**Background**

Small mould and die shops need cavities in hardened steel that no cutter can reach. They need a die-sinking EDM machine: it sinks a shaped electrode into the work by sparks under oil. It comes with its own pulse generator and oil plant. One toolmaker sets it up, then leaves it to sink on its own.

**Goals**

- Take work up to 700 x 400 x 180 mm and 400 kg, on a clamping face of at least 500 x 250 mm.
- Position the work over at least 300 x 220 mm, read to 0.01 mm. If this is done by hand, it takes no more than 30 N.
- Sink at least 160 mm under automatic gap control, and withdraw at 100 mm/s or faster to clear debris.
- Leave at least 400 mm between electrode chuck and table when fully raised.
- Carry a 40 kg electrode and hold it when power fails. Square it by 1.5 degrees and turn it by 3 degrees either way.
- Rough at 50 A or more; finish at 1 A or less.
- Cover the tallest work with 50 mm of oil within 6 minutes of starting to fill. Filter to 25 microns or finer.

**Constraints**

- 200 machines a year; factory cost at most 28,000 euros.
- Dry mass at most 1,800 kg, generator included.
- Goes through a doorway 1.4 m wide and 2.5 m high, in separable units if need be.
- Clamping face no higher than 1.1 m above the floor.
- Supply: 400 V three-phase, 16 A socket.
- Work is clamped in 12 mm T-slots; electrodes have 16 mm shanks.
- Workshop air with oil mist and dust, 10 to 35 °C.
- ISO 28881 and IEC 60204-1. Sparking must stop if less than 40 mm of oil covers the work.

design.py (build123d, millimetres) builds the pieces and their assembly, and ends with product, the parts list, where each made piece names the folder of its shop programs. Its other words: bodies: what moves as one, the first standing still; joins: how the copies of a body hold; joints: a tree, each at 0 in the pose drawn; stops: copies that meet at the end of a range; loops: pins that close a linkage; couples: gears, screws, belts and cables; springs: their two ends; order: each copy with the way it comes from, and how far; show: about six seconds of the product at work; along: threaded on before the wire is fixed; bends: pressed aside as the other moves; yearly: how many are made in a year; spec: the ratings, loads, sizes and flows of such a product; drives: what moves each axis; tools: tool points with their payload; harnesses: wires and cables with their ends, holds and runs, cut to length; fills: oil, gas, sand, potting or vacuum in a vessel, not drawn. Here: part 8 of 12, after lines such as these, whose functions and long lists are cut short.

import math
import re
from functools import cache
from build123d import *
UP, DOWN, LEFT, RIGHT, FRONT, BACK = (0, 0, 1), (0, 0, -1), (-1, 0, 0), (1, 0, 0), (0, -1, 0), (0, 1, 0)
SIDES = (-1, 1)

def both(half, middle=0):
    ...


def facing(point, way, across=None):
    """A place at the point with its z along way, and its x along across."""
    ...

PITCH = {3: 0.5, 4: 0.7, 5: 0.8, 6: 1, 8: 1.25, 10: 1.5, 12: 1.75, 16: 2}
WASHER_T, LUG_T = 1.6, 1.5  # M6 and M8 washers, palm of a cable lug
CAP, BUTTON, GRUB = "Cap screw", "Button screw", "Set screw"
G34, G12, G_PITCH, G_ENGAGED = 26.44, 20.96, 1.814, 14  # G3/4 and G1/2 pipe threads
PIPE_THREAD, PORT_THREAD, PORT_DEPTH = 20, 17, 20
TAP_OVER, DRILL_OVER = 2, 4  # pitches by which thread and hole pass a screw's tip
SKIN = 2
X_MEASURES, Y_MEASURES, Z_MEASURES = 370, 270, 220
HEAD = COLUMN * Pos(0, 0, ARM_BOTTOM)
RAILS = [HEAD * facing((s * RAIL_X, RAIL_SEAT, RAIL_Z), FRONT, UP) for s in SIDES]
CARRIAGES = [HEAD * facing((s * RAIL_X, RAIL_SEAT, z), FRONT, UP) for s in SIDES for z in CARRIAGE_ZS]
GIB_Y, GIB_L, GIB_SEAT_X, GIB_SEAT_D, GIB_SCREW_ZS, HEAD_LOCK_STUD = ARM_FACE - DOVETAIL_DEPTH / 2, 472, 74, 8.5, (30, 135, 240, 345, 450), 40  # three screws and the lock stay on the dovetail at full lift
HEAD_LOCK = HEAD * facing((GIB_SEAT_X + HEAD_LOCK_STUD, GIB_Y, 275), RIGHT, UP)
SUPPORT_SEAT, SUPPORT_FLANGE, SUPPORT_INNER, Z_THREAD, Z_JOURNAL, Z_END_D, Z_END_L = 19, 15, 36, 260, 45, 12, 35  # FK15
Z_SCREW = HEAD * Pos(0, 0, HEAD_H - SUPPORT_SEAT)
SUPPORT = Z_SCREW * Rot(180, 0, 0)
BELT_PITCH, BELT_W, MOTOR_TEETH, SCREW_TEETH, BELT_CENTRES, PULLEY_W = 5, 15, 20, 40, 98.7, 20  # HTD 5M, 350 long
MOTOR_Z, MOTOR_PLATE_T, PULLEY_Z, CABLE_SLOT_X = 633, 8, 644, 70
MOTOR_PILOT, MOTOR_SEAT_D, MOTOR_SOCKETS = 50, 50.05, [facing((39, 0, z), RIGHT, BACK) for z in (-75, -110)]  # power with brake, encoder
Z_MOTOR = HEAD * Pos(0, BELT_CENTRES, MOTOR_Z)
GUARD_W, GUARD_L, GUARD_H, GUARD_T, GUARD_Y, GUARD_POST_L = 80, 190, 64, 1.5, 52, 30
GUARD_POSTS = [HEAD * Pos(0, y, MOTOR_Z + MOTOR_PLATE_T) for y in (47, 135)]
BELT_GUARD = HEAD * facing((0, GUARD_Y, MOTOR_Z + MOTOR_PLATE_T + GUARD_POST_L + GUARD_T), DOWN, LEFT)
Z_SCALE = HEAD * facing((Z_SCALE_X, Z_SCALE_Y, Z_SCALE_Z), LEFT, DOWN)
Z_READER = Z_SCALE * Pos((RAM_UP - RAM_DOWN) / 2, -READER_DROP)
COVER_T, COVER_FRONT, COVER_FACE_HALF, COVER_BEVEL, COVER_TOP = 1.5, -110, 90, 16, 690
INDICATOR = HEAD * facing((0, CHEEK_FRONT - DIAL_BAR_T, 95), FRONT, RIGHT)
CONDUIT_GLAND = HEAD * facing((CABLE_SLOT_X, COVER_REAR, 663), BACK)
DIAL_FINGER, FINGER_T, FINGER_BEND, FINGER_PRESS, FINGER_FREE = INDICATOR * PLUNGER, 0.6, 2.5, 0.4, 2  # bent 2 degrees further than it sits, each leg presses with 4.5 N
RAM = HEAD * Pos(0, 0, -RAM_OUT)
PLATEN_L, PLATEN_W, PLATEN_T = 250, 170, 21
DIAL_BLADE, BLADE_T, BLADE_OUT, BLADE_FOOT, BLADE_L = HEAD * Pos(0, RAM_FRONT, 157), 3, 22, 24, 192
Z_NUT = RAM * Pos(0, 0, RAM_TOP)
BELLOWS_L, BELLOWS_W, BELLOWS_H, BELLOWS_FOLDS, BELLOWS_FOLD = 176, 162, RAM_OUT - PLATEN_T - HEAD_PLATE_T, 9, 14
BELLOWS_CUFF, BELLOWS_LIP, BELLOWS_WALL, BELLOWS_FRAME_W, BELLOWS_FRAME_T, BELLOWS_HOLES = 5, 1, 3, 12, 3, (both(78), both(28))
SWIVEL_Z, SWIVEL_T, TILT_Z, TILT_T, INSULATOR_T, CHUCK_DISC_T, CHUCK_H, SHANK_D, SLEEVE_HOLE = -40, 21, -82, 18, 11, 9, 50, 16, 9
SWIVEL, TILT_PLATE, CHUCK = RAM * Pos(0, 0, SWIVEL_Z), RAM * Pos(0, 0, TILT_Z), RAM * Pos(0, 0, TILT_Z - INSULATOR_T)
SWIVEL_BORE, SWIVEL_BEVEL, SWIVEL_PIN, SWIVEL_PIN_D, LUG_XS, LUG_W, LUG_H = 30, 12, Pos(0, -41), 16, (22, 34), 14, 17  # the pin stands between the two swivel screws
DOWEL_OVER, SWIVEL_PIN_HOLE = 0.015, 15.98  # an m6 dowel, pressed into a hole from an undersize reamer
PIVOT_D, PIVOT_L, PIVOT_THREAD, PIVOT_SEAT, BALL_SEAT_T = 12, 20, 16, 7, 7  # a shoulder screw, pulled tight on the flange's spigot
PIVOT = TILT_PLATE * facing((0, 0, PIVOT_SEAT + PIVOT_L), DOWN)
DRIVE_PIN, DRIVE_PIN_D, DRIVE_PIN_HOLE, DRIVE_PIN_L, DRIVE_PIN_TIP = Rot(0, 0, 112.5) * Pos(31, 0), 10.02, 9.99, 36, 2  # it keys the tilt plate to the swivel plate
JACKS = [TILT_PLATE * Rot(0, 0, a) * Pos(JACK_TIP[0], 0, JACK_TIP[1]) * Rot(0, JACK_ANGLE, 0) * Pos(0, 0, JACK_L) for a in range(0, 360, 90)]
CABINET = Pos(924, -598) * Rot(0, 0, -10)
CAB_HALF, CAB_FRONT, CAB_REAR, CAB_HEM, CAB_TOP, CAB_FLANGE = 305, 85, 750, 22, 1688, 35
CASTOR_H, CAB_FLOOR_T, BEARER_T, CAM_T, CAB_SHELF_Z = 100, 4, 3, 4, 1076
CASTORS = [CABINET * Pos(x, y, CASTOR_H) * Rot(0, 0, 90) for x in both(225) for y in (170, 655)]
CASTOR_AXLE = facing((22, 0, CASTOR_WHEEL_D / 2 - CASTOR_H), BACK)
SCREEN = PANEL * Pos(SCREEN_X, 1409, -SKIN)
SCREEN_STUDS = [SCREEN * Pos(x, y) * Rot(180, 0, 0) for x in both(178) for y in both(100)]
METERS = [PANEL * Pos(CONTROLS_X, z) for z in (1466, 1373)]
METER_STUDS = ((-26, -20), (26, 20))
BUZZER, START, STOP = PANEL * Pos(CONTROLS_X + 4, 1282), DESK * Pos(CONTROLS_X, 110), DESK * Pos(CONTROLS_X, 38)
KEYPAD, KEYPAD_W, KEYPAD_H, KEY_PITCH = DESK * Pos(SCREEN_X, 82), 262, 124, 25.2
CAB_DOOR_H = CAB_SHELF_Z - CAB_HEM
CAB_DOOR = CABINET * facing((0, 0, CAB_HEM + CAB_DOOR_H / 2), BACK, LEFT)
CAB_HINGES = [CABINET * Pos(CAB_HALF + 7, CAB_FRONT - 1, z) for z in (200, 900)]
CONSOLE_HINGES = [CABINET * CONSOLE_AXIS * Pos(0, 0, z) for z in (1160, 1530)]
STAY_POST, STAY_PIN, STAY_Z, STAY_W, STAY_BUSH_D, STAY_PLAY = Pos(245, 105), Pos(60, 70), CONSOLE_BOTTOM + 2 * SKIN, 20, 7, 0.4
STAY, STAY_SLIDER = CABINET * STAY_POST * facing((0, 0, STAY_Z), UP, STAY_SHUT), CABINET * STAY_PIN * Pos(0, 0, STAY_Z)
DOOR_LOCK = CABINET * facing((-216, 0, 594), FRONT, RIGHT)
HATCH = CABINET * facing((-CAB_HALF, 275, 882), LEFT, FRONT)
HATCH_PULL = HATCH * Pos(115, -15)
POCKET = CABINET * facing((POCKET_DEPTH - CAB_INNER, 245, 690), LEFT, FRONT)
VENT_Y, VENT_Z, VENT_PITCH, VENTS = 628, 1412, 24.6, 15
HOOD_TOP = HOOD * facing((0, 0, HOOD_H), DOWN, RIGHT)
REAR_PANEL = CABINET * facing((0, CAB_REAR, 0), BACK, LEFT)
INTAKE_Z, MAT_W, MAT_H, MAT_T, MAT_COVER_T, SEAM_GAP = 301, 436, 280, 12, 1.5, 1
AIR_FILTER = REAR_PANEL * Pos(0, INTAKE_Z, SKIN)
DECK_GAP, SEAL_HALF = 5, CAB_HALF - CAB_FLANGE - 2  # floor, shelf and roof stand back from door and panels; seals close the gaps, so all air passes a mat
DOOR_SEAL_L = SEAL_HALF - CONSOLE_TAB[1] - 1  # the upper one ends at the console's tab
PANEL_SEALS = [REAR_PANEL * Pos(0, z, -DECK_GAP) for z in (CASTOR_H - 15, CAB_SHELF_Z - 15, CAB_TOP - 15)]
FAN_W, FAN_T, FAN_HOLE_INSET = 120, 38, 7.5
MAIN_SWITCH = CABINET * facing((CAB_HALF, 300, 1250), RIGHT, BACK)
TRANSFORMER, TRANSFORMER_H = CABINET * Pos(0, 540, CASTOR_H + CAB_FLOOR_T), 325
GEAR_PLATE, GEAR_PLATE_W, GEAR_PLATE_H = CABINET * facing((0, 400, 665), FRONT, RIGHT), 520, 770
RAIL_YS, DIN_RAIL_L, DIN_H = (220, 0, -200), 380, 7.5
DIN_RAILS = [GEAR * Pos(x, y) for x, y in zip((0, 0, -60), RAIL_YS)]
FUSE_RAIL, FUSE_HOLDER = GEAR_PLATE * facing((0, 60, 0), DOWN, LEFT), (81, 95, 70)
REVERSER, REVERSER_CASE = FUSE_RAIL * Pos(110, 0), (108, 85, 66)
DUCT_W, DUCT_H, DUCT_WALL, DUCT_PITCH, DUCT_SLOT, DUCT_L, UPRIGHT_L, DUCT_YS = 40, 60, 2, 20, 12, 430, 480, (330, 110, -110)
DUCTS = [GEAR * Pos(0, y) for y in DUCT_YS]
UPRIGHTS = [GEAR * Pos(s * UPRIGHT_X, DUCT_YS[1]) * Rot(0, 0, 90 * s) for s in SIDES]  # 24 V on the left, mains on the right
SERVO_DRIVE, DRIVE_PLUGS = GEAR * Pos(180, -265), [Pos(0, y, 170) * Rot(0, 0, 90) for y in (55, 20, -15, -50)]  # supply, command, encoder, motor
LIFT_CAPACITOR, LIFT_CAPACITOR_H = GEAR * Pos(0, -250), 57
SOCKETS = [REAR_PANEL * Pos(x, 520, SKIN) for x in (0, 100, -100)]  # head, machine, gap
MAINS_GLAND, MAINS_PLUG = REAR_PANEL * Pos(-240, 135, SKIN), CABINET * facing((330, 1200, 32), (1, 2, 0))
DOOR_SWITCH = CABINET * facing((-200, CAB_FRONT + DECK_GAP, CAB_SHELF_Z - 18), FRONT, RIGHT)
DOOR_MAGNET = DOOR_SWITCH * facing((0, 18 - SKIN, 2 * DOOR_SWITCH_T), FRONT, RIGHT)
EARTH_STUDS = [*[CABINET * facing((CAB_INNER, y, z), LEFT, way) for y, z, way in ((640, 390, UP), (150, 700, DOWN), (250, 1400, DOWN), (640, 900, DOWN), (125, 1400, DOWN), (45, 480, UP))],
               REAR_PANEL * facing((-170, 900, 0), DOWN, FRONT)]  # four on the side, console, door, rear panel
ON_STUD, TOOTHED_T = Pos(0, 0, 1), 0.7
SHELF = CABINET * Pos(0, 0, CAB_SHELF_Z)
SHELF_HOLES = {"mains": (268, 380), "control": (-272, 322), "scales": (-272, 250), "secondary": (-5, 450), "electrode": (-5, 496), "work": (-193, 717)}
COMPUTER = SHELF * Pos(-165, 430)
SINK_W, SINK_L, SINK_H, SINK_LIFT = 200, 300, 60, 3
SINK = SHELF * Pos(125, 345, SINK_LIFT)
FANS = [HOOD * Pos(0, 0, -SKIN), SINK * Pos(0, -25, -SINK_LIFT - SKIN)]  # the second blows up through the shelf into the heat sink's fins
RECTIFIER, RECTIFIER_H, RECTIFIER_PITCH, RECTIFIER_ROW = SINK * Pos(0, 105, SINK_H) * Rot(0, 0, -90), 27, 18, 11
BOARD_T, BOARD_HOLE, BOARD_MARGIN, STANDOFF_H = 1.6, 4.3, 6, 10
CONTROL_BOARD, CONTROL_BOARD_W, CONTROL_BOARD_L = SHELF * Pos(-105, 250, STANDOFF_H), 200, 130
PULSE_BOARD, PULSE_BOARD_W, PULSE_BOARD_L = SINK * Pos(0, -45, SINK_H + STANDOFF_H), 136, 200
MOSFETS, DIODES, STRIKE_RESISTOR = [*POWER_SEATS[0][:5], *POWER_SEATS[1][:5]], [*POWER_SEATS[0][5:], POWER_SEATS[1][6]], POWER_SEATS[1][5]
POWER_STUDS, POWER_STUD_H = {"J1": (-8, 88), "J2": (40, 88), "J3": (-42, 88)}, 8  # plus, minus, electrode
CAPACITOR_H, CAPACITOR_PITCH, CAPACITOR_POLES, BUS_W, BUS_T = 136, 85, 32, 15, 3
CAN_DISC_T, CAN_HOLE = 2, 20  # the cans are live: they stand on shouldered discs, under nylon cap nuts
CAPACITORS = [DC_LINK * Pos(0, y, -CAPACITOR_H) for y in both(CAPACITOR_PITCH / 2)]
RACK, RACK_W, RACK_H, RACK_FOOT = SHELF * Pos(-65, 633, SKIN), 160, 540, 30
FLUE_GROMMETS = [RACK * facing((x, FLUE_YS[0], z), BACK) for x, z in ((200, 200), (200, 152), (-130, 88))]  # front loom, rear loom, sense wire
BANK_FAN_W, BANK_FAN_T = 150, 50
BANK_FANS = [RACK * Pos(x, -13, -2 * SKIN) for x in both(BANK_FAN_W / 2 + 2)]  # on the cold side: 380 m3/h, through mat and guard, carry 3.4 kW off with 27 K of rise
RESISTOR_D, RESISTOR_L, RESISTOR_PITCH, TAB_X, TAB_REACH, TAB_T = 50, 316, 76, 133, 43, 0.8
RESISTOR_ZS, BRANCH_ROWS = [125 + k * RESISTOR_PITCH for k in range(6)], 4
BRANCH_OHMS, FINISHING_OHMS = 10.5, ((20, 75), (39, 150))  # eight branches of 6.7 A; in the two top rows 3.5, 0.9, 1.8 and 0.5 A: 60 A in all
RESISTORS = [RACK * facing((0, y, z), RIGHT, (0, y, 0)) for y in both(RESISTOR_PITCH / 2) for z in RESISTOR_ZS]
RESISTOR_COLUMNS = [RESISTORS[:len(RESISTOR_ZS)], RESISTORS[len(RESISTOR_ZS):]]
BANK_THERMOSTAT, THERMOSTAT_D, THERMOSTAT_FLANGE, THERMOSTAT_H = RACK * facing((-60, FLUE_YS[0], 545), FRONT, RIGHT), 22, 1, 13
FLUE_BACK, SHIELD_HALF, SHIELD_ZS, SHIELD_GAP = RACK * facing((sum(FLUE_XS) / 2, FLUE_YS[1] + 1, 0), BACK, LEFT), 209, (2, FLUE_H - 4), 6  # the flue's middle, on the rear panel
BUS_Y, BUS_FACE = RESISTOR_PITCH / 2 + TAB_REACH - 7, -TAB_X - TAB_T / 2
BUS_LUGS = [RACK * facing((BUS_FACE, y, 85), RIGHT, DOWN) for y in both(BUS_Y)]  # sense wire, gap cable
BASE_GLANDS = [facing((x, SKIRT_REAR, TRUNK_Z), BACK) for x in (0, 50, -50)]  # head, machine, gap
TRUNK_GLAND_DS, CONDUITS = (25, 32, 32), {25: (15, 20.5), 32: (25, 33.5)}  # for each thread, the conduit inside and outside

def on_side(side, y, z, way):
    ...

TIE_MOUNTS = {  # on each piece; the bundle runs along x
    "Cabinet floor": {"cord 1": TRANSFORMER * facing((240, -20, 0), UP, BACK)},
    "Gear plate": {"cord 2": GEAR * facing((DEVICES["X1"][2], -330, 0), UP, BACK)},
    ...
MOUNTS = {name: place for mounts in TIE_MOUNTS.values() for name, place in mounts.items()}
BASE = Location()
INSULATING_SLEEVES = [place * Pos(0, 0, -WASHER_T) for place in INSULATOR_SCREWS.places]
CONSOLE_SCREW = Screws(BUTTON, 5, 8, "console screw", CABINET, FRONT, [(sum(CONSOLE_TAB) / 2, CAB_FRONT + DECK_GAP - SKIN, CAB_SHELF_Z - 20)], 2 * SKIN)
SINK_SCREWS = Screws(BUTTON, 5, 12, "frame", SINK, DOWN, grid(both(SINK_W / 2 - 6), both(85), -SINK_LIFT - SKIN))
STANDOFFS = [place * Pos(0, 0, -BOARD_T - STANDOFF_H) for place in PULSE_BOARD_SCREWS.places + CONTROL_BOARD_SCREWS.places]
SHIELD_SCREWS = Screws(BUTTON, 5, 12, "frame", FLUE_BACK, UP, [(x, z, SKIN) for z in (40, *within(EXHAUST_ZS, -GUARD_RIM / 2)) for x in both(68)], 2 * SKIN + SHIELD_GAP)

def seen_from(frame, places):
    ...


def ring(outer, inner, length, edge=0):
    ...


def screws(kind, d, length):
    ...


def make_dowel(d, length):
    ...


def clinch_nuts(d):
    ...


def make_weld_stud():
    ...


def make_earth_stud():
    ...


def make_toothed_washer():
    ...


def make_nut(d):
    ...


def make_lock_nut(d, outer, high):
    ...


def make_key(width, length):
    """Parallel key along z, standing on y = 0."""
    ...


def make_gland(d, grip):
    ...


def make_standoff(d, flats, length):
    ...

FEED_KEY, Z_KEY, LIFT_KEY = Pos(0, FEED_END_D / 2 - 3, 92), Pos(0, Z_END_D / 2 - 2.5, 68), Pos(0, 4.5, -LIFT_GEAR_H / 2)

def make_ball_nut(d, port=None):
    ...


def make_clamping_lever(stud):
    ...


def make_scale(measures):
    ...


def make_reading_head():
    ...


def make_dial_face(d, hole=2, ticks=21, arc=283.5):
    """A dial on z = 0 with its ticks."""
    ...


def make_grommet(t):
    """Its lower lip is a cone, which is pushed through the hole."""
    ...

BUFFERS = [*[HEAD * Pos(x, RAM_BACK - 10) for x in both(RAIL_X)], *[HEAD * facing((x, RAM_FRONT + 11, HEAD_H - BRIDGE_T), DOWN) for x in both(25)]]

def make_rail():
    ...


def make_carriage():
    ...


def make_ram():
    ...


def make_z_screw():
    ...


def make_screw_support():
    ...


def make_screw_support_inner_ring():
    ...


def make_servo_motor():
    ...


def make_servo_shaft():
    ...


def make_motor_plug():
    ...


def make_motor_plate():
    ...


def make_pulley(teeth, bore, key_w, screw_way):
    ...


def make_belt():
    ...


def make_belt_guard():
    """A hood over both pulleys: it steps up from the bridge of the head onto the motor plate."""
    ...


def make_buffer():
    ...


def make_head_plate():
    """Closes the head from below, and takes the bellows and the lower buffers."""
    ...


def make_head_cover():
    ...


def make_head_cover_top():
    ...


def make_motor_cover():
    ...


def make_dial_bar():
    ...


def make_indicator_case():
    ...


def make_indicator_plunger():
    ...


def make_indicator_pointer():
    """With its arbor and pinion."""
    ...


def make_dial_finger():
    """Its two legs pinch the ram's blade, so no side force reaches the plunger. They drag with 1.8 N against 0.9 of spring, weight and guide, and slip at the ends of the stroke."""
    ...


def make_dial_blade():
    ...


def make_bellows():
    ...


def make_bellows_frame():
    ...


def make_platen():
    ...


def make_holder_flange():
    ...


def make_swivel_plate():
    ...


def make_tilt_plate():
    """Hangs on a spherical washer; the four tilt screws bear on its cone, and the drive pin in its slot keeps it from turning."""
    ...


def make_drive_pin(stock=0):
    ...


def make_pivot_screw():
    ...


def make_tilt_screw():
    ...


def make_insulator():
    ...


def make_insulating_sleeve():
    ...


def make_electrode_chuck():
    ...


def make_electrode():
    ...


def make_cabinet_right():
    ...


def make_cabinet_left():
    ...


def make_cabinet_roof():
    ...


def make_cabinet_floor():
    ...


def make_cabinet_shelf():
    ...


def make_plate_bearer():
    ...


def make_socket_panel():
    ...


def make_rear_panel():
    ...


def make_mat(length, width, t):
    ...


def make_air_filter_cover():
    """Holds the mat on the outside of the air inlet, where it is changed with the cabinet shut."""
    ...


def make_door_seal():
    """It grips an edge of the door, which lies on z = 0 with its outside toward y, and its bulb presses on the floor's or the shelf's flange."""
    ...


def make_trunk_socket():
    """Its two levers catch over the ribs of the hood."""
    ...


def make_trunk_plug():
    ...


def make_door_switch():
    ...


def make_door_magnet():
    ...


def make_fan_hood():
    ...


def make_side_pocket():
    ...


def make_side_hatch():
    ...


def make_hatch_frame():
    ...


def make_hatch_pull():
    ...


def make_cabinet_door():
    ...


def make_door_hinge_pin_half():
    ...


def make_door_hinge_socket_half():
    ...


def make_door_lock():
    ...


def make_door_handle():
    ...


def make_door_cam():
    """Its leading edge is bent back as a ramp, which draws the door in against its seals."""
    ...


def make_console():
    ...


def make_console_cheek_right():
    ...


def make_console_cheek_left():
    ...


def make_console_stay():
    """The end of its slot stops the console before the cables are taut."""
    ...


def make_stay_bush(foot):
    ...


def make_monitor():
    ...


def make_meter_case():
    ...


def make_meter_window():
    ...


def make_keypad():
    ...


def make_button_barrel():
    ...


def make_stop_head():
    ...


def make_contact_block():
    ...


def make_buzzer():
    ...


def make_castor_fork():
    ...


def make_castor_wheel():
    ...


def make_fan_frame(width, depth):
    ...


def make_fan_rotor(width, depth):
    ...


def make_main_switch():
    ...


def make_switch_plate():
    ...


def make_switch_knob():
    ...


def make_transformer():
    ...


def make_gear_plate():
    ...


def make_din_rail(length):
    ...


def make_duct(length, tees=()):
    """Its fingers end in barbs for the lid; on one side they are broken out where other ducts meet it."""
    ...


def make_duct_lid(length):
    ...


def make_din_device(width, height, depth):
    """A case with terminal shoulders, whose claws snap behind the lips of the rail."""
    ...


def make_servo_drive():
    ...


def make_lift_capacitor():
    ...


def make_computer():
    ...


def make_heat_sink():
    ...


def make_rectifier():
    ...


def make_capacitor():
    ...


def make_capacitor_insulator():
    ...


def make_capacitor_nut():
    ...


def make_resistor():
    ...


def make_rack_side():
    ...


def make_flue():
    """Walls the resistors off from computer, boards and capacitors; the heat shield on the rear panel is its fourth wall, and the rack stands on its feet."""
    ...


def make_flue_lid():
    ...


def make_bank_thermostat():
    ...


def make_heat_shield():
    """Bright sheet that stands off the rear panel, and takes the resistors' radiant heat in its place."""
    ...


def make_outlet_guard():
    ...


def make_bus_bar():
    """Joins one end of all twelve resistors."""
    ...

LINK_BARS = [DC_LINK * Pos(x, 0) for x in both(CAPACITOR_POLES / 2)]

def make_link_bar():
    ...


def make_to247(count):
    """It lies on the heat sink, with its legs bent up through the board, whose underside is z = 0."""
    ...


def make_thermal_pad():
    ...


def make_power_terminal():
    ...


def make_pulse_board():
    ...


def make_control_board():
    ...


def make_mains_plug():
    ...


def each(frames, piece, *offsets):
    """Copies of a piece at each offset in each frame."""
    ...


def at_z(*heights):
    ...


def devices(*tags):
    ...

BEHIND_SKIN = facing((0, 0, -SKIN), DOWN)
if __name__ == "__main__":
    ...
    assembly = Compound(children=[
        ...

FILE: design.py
        HEAD_LOCK * make_clamping_lever(HEAD_LOCK_STUD),  # Head lock lever-1
        *each(RAILS, make_rail()),  # Ram rail
        *each(CARRIAGES, make_carriage()),  # Ram carriage
        RAM * make_ram(),  # Ram-1
        Z_SCREW * make_z_screw(),  # Z screw-1
        Z_NUT * make_ball_nut(20, "rim"),  # Z ball nut-1
        SUPPORT * make_screw_support(),  # Screw support-1
        SUPPORT * make_screw_support_inner_ring(),  # Screw support inner ring-1
        Z_SCREW * Z_KEY * make_key(4, 16),  # Key 4x16-1
        HEAD * Pos(0, 0, PULLEY_Z) * make_pulley(SCREW_TEETH, Z_END_D, 4, FRONT),  # Screw pulley-1
        HEAD * Pos(0, BELT_CENTRES, PULLEY_Z) * make_pulley(MOTOR_TEETH, 14, 5, RIGHT),  # Motor pulley-1
        HEAD * Pos(0, 0, PULLEY_Z + (PULLEY_W - BELT_W) / 2) * make_belt(),  # Belt-1
        Z_MOTOR * make_motor_plate(),  # Motor plate-1
        *each(GUARD_POSTS, make_standoff(4, 7, GUARD_POST_L)),  # Guard post
        BELT_GUARD * make_belt_guard(),  # Belt guard-1
        Z_MOTOR * make_servo_motor(),  # Servo motor-1
        Z_MOTOR * make_servo_shaft(),  # Servo motor shaft-1
        *each(Z_MOTOR, make_motor_plug(), *MOTOR_SOCKETS),  # Motor plug
        *each(BUFFERS, make_buffer()),  # Buffer
        Z_SCALE * make_scale(Z_MEASURES),  # Z scale-1
        Z_READER * make_reading_head(),  # Z reading head-1
        HEAD * make_head_plate(),  # Head plate-1
        HEAD * make_head_cover(),  # Head cover-1
        HEAD * Pos(0, 0, COVER_TOP - COVER_T) * make_head_cover_top(),  # Head cover top-1
        HEAD * make_motor_cover(),  # Motor cover-1
        *each([CONDUIT_GLAND, BASE_GLANDS[0]], make_gland(25, CONDUITS[25][1])),  # Conduit gland
        *each([CONDUIT_GLAND * facing((0, 0, -COVER_T), DOWN), BASE_GLANDS[0] * BEHIND_SKIN], make_lock_nut(25, 33, 4)),  # Gland nut
        *each(BASE_GLANDS[1:], make_gland(32, CONDUITS[32][1])),  # Trunk gland
        *each(BASE_GLANDS[1:], make_lock_nut(32, 41, 4), BEHIND_SKIN),  # Trunk gland nut
        MAINS_GLAND * make_gland(20, 11),  # Mains gland-1
        MAINS_GLAND * BEHIND_SKIN * make_lock_nut(20, 28, 4),  # Mains gland nut-1
        INDICATOR * make_dial_bar(),  # Dial bar-1
        INDICATOR * make_indicator_case(),  # Indicator case-1
        DIAL_FINGER * make_indicator_plunger(),  # Indicator plunger-1
        INDICATOR * Pos(0, 0, 31) * make_dial_face(50, 2.5, 40, 360),  # Indicator dial-1
        INDICATOR * Rot(0, 0, 40) * make_indicator_pointer(),  # Indicator pointer-1
        INDICATOR * Pos(0, 0, 34.5) * ring(50, 0, 1.5),  # Indicator glass-1
        RAM * Pos(0, 0, PLATEN_T) * make_bellows(),  # Bellows-1
        *each(RAM * Pos(0, 0, PLATEN_T), make_bellows_frame(), *at_z(BELLOWS_H - BELLOWS_LIP - BELLOWS_FRAME_T, BELLOWS_LIP)),  # Bellows frame
        DIAL_FINGER * make_dial_finger(),  # Dial finger-1
        DIAL_BLADE * make_dial_blade(),  # Dial blade-1
        RAM * make_platen(),  # Platen-1
        RAM * make_holder_flange(),  # Holder flange-1
        RAM * SWIVEL_PIN * Pos(0, 0, SWIVEL_Z + 2) * make_dowel(SWIVEL_PIN_D + DOWEL_OVER, 36),  # Swivel pin-1
        SWIVEL * make_swivel_plate(),  # Swivel plate-1
        TILT_PLATE * make_tilt_plate(),  # Tilt plate-1
        TILT_PLATE * DRIVE_PIN * Pos(0, 0, DRIVE_PIN_TIP) * make_drive_pin(),  # Drive pin-1
        TILT_PLATE * Pos(0, 0, PIVOT_SEAT) * ring(24, 13, BALL_SEAT_T),  # Spherical washer-1
        PIVOT * make_pivot_screw(),  # Pivot screw-1
        *each(JACKS, make_tilt_screw()),  # Tilt screw
        CHUCK * make_insulator(),  # Insulator-1
        *each(INSULATING_SLEEVES, make_insulating_sleeve()),  # Insulating sleeve
        *each(INSULATING_SLEEVES, ring(12, 6.4, WASHER_T)),  # Washer M6
        CHUCK * make_electrode_chuck(),  # Electrode chuck-1
        CHUCK * Pos(0, 0, -CHUCK_H) * make_electrode(),  # Electrode-1

        CABINET * make_cabinet_left(),  # Cabinet left-1
        CABINET * make_cabinet_right(),  # Cabinet right-1
        CABINET * Pos(0, 0, CASTOR_H + CAB_FLOOR_T) * make_cabinet_floor(),  # Cabinet floor-1
        SHELF * make_cabinet_shelf(),  # Cabinet shelf-1
        CABINET * Pos(0, 0, CAB_TOP) * make_cabinet_roof(),  # Cabinet roof-1
        *each(GEAR_PLATE, make_plate_bearer(), *[Pos(0, y) for y in both(GEAR_PLATE_H / 2 - 15)]),  # Plate bearer
        REAR_PANEL * make_rear_panel(),  # Rear panel-1
        REAR_PANEL * make_socket_panel(),  # Socket panel-1
        AIR_FILTER * make_mat(MAT_W, MAT_H, MAT_T),  # Air filter mat-1
        AIR_FILTER * make_air_filter_cover(),  # Air filter cover-1
        *each([on_side(s, VENT_Y, VENT_Z, UP) for s in SIDES], make_mat(380, 90, 8)),  # Vent filter mat
        *each(PANEL_SEALS, make_mat(2 * SEAL_HALF, 15, 7)),  # Panel seal
        *each(CAB_DOOR, make_door_seal(), *[Rot(0, 0, turn) * Pos(x, (CAB_DOOR_H - SKIN) / 2, CAB_FRONT) for turn, x in ((180, 0), (0, DOOR_SEAL_L / 2 - SEAL_HALF))]),  # Door seal
        *each(SOCKETS, make_trunk_socket()),  # Trunk socket
        *each(SOCKETS, make_trunk_plug()),  # Trunk plug
        DOOR_SWITCH * make_door_switch(),  # Door switch-1
        DOOR_MAGNET * make_door_magnet(),  # Door magnet-1
        *each([*[SHELF * Pos(*at, -SKIN) for at in SHELF_HOLES.values()], *FLUE_GROMMETS], make_grommet(SKIN)),  # Shelf grommet
        HOOD_TOP * make_fan_hood(),  # Fan hood-1
        POCKET * make_side_pocket(),  # Side pocket-1
        HATCH * make_hatch_frame(),  # Hatch frame-1
        HATCH * make_side_hatch(),  # Side hatch-1
        HATCH_PULL * make_hatch_pull(),  # Hatch pull-1
        CAB_DOOR * make_cabinet_door(),  # Cabinet door-1

        *each(CAB_HINGES + CONSOLE_HINGES, make_door_hinge_pin_half()),  # Door hinge pin half
        *each(CAB_HINGES + CONSOLE_HINGES, make_door_hinge_socket_half()),  # Door hinge socket half
        DOOR_LOCK * make_door_lock(),  # Door lock-1
        DOOR_LOCK * make_door_handle(),  # Door handle-1
        DOOR_LOCK * Pos(0, 0, -CAB_FRONT - SKIN) * make_door_cam(),  # Door cam-1
        CABINET * make_console(),  # Console-1
        CABINET * make_console_cheek_left(),  # Console cheek left-1
        CABINET * make_console_cheek_right(),  # Console cheek right-1
        STAY * make_console_stay(),  # Console stay-1
        STAY * make_stay_bush(STAY_Z - CAB_SHELF_Z),  # Stay post-1
        STAY_SLIDER * make_stay_bush(SKIN),  # Stay bush-1
        SCREEN * make_monitor(),  # Monitor-1
        *each(SCREEN_STUDS, make_weld_stud()),  # Weld stud
        *each(EARTH_STUDS, make_earth_stud()),  # Earth stud
        *each(EARTH_STUDS, make_toothed_washer(), ON_STUD * Pos(0, 0, LUG_T)),  # Toothed washer
        *each([*[stud * Pos(0, 0, 3) for stud in SCREEN_STUDS], *[resistor * facing((0, 0, s * (RESISTOR_L / 2 + SKIN)), (0, 0, s)) for s in SIDES for resistor in RESISTORS],
               *[stud * ON_STUD * Pos(0, 0, LUG_T + TOOTHED_T) for stud in EARTH_STUDS], *[lug * facing((0, 0, -BUS_T), DOWN) for lug in BUS_LUGS]], make_nut(6)),  # Nut M6
        *each(METERS, make_meter_case()),  # Meter case
        *each(METERS, make_meter_window()),  # Meter window
        *each(METERS, make_nut(3), *[Pos(stud) * BEHIND_SKIN for stud in METER_STUDS]),  # Nut M3
        KEYPAD * make_keypad(),  # Keypad-1
        BUZZER * make_buzzer(),  # Buzzer-1
        START * make_button_barrel(),  # Start button-1
        START * Pos(0, 0, 2) * ring(22.4, 0, 10),  # Start button cap-1
        STOP * make_button_barrel(),  # Emergency stop-1
        STOP * make_stop_head(),  # Emergency stop head-1
        *each([BUZZER, START, STOP], make_lock_nut(22, 29, 6), BEHIND_SKIN),  # Ring nut
        *each([START, STOP], make_contact_block()),  # Contact block
        *each(CASTORS, make_castor_fork()),  # Castor fork
        *each(CASTORS, make_castor_wheel(), CASTOR_AXLE),  # Castor wheel
        *each(FANS, make_fan_frame(FAN_W, FAN_T)),  # Fan frame
        *each(FANS, make_fan_rotor(FAN_W, FAN_T)),  # Fan rotor
        *each(BANK_FANS, make_fan_frame(BANK_FAN_W, BANK_FAN_T)),  # Bank fan frame
        *each(BANK_FANS, make_fan_rotor(BANK_FAN_W, BANK_FAN_T)),  # Bank fan rotor
        MAIN_SWITCH * make_main_switch(),  # Main switch-1
        MAIN_SWITCH * make_switch_plate(),  # Switch plate-1
        MAIN_SWITCH * make_switch_knob(),  # Switch knob-1
        TRANSFORMER * make_transformer(),  # Transformer-1
        GEAR_PLATE * make_gear_plate(),  # Gear plate-1
        *each([*DIN_RAILS, FUSE_RAIL], make_din_rail(DIN_RAIL_L)),  # DIN rail
        REVERSER * make_din_device(*REVERSER_CASE),  # Polarity contactor-1
        FUSE_RAIL * make_din_device(*FUSE_HOLDER),  # Fuse holder-1
        *each(DUCTS, make_duct(DUCT_L)),  # Wiring duct
        *each(DUCTS, make_duct_lid(DUCT_L), *at_z(DUCT_H)),  # Duct lid
        *each(UPRIGHTS, make_duct(UPRIGHT_L, [y - DUCT_YS[1] for y in DUCT_YS])),  # Upright duct
        *each(UPRIGHTS, make_duct_lid(UPRIGHT_L), *at_z(DUCT_H)),  # Upright duct lid
        *devices("Q1"),  # Main breaker
        *devices("Q2"),  # Pump breaker
        *devices("F1", "F2", "F3"),  # Branch breaker
        *devices("G1"),  # Control supply
        *devices("K0"),  # Safety relay
        *devices("K1"),  # Generator contactor
        *devices("K2", "K3", "K4"),  # Motor contactor
        *devices("X1"),  # Mains terminal block
        *devices("XE"),  # Earth terminal block
        *devices("XS", "XM", "XP"),  # Bridged terminal block
        LIFT_CAPACITOR * make_lift_capacitor(),  # Lift capacitor-1
        SERVO_DRIVE * make_servo_drive(),  # Servo drive-1
        COMPUTER * make_computer(),  # Computer-1
        SINK * make_heat_sink(),  # Heat sink-1
        *each(SINK_SCREWS.places, ring(10, 5.3, SINK_LIFT), BEHIND_SKIN),  # Sink spacer
        RECTIFIER * make_rectifier(),  # Rectifier-1
        *each(CAPACITORS, make_capacitor()),  # Capacitor
        *each(CAPACITORS, make_capacitor_insulator()),  # Capacitor insulator
        *each(CAPACITORS, make_capacitor_nut(), Pos(0, 0, -CAN_DISC_T) * BEHIND_SKIN),  # Capacitor nut
        *each(RACK, make_rack_side(), BASE, Rot(0, 0, 180)),  # Rack side
        RACK * make_flue(),  # Flue-1
        RACK * make_flue_lid(),  # Flue lid-1
        *each([place for column in RESISTOR_COLUMNS for place in column[:BRANCH_ROWS]], make_resistor()),  # Branch resistor
        RESISTOR_COLUMNS[0][-2] * make_resistor(),  # Finishing resistor 20R-1
        RESISTOR_COLUMNS[1][-2] * make_resistor(),  # Finishing resistor 39R-1
        RESISTOR_COLUMNS[0][-1] * make_resistor(),  # Finishing resistor 75R-1
        RESISTOR_COLUMNS[1][-1] * make_resistor(),  # Finishing resistor 150R-1
        BANK_THERMOSTAT * make_bank_thermostat(),  # Bank thermostat-1
        FLUE_BACK * Pos(0, 0, -SHIELD_GAP) * make_heat_shield(),  # Heat shield-1
        *each(SHIELD_SCREWS.places[:2], ring(10, 5.3, SHIELD_GAP), BEHIND_SKIN),  # Shield spacer
        FLUE_BACK * make_outlet_guard(),  # Outlet guard-1
        RACK * Pos(BUS_FACE, 0) * make_bus_bar(),  # Bus bar-1
        *each(LINK_BARS, make_link_bar()),  # Link bar
        PULSE_BOARD * make_pulse_board(),  # Pulse board-1
        *each(PULSE_BOARD, make_to247(3), *MOSFETS),  # MOSFET
        *each(PULSE_BOARD, make_to247(2), *DIODES),  # Blocking diode
        PULSE_BOARD * STRIKE_RESISTOR * make_to247(2),  # Strike resistor-1
        *each(PULSE_BOARD, make_power_terminal(), *[Pos(*at, BOARD_T) for at in POWER_STUDS.values()]),  # Power terminal
        *each(PULSE_BOARD * Pos(0, 0, -STANDOFF_H), make_thermal_pad(), *MOSFETS, *DIODES, STRIKE_RESISTOR),  # Thermal pad
        CONTROL_BOARD * make_control_board(),  # Control board-1
        *each(STANDOFFS, make_standoff(4, 7, STANDOFF_H)),  # Standoff
        MAINS_PLUG * make_mains_plug(),  # Mains plug-1

        *screws(CAP, 4, 10),  # Cap screw M4x10
        *screws(CAP, 4, 25),  # Cap screw M4x25
        *screws(CAP, 5, 20),  # Cap screw M5x20
        *screws(CAP, 5, 25),  # Cap screw M5x25
        *screws(CAP, 6, 10),  # Cap screw M6x10
        *screws(CAP, 6, 16),  # Cap screw M6x16
        *screws(CAP, 6, 20),  # Cap screw M6x20
        *screws(CAP, 6, 35),  # Cap screw M6x35
        *screws(CAP, 6, 45),  # Cap screw M6x45
        *screws(CAP, 8, 12),  # Cap screw M8x12
        *screws(CAP, 8, 20),  # Cap screw M8x20
        *screws(CAP, 8, 25),  # Cap screw M8x25
        *screws(CAP, 8, 30),  # Cap screw M8x30
        *screws(CAP, 8, 40),  # Cap screw M8x40
        *screws(CAP, 8, 50),  # Cap screw M8x50
        *screws(CAP, 10, 20),  # Cap screw M10x20
        *screws(CAP, 10, 70),  # Cap screw M10x70
        *screws(CAP, 12, 60),  # Cap screw M12x60
        *screws(CAP, 16, 60),  # Cap screw M16x60
        *screws(BUTTON, 3, 6),  # Button screw M3x6
        *screws(BUTTON, 3, 12),  # Button screw M3x12
        *screws(BUTTON, 4, 8),  # Button screw M4x8
        *screws(BUTTON, 4, 16),  # Button screw M4x16
        *screws(BUTTON, 5, 8),  # Button screw M5x8
        *screws(BUTTON, 5, 12),  # Button screw M5x12
        *screws(BUTTON, 6, 16),  # Button screw M6x16
        *screws(GRUB, 4, 6),  # Set screw M4x6
        *screws(GRUB, 6, 10),  # Set screw M6x10
        *screws(GRUB, 6, 30),  # Set screw M6x30
        *screws(GRUB, 8, 45),  # Set screw M8x45
        *clinch_nuts(4),  # Clinch nut M4
        *clinch_nuts(5),  # Clinch nut M5
    ])


# ---------------------------------------------------------------- product
GREY, WHITE, ORANGE = "#c3c7c6 paint", "#e9eae6 paint", "#dc661c paint"
BLACK, BLACKENED, BLACK_PLASTIC, PALE_PLASTIC, RUBBER = "#1c1c1e paint", "blackened steel", "black plastic", "light grey plastic", "black rubber"
ZINC, GROUND = "zinc steel", "ground steel"
IRON, PLATE, SHEET, C45, BAR, STAINLESS, BRASS, BALL_STEEL = "cast iron GJL-300", "mild steel S235", "steel DC01", "steel C45", "free-cutting steel 11SMnPb30", "stainless steel 304", "brass C360", "bearing steel 100Cr6"
UNLOCK = 60
DOOR_OPEN, SCREW_OUT = {"door handle": 90, "cabinet door": 180}, 360 * CONSOLE_SCREW.length / PITCH[5]
RESISTOR_COPIES = [[*[f"Branch resistor-{k * BRANCH_ROWS + n + 1}" for n in range(BRANCH_ROWS)], *[f"Finishing resistor {ohms}R" for ohms in column]] for k, column in enumerate(FINISHING_OHMS)]


def copies(*names):
    """The names of copies: "Bed" is Bed-1, and "Buffer-1..4" is Buffer-1 to Buffer-4."""
    found = [re.fullmatch(r"(.*?)(?:-(\d+)(?:\.\.(\d+))?)?", name).groups() for name in names]
    return [piece if piece[0] == "@" else f"{piece}-{k}" for piece, first, last in found for k in range(int(first or 1), int(last or first or 1) + 1)]


def mount(name):
    return f"Tie mount-{list(MOUNTS).index(name) + 1}"


def mounts_on(host):
    return [mount(name) for name in TIE_MOUNTS[host]]


def point(frame, at=(0, 0, 0)):
    return [round(v, 3) for v in (frame * Pos(*at)).position]


def heading(frame, way=UP):
    return [round(v, 6) for v in (frame * Pos(*way)).position - frame.position]


def thread(male, d, pitch, span, frame=BASE):
    return {"male": male, "d": d, "pitch": pitch, "from": point(frame, (0, 0, span[0])), "to": point(frame, (0, 0, span[1]))}


def tapped(frame, screws, grip):
    return [thread(False, screws.d, PITCH[screws.d], (-grip, -screws.length - TAP_OVER * PITCH[screws.d]), place) for place in seen_from(frame, screws.places)]


def pipe_threads(length, d=G34):
    return [thread(True, d, G_PITCH, span) for span in ((0, PORT_THREAD), (length - PORT_THREAD, length))]


def port_threads(d, *places):
    return [thread(False, d, G_PITCH, (0, -PORT_THREAD), place) for place in places]


def made(material, finish, *names, **more):
    return {name: {"folder": name.lower().replace(" ", "_"), "material": material, "finish": finish, **more} for name in names}


def bought(sold_as, *parts):
    """A unit and its parts: name, material, finish, grams, and threads if it has any."""
    return {name: {"bought": sold_as, "material": material, "finish": finish, "grams": grams, **({"threads": threads} if threads else {})} for name, material, finish, grams, *threads in parts}


def flexible(pieces):
    return {name: {**piece, "flexible": True} for name, piece in pieces.items()}
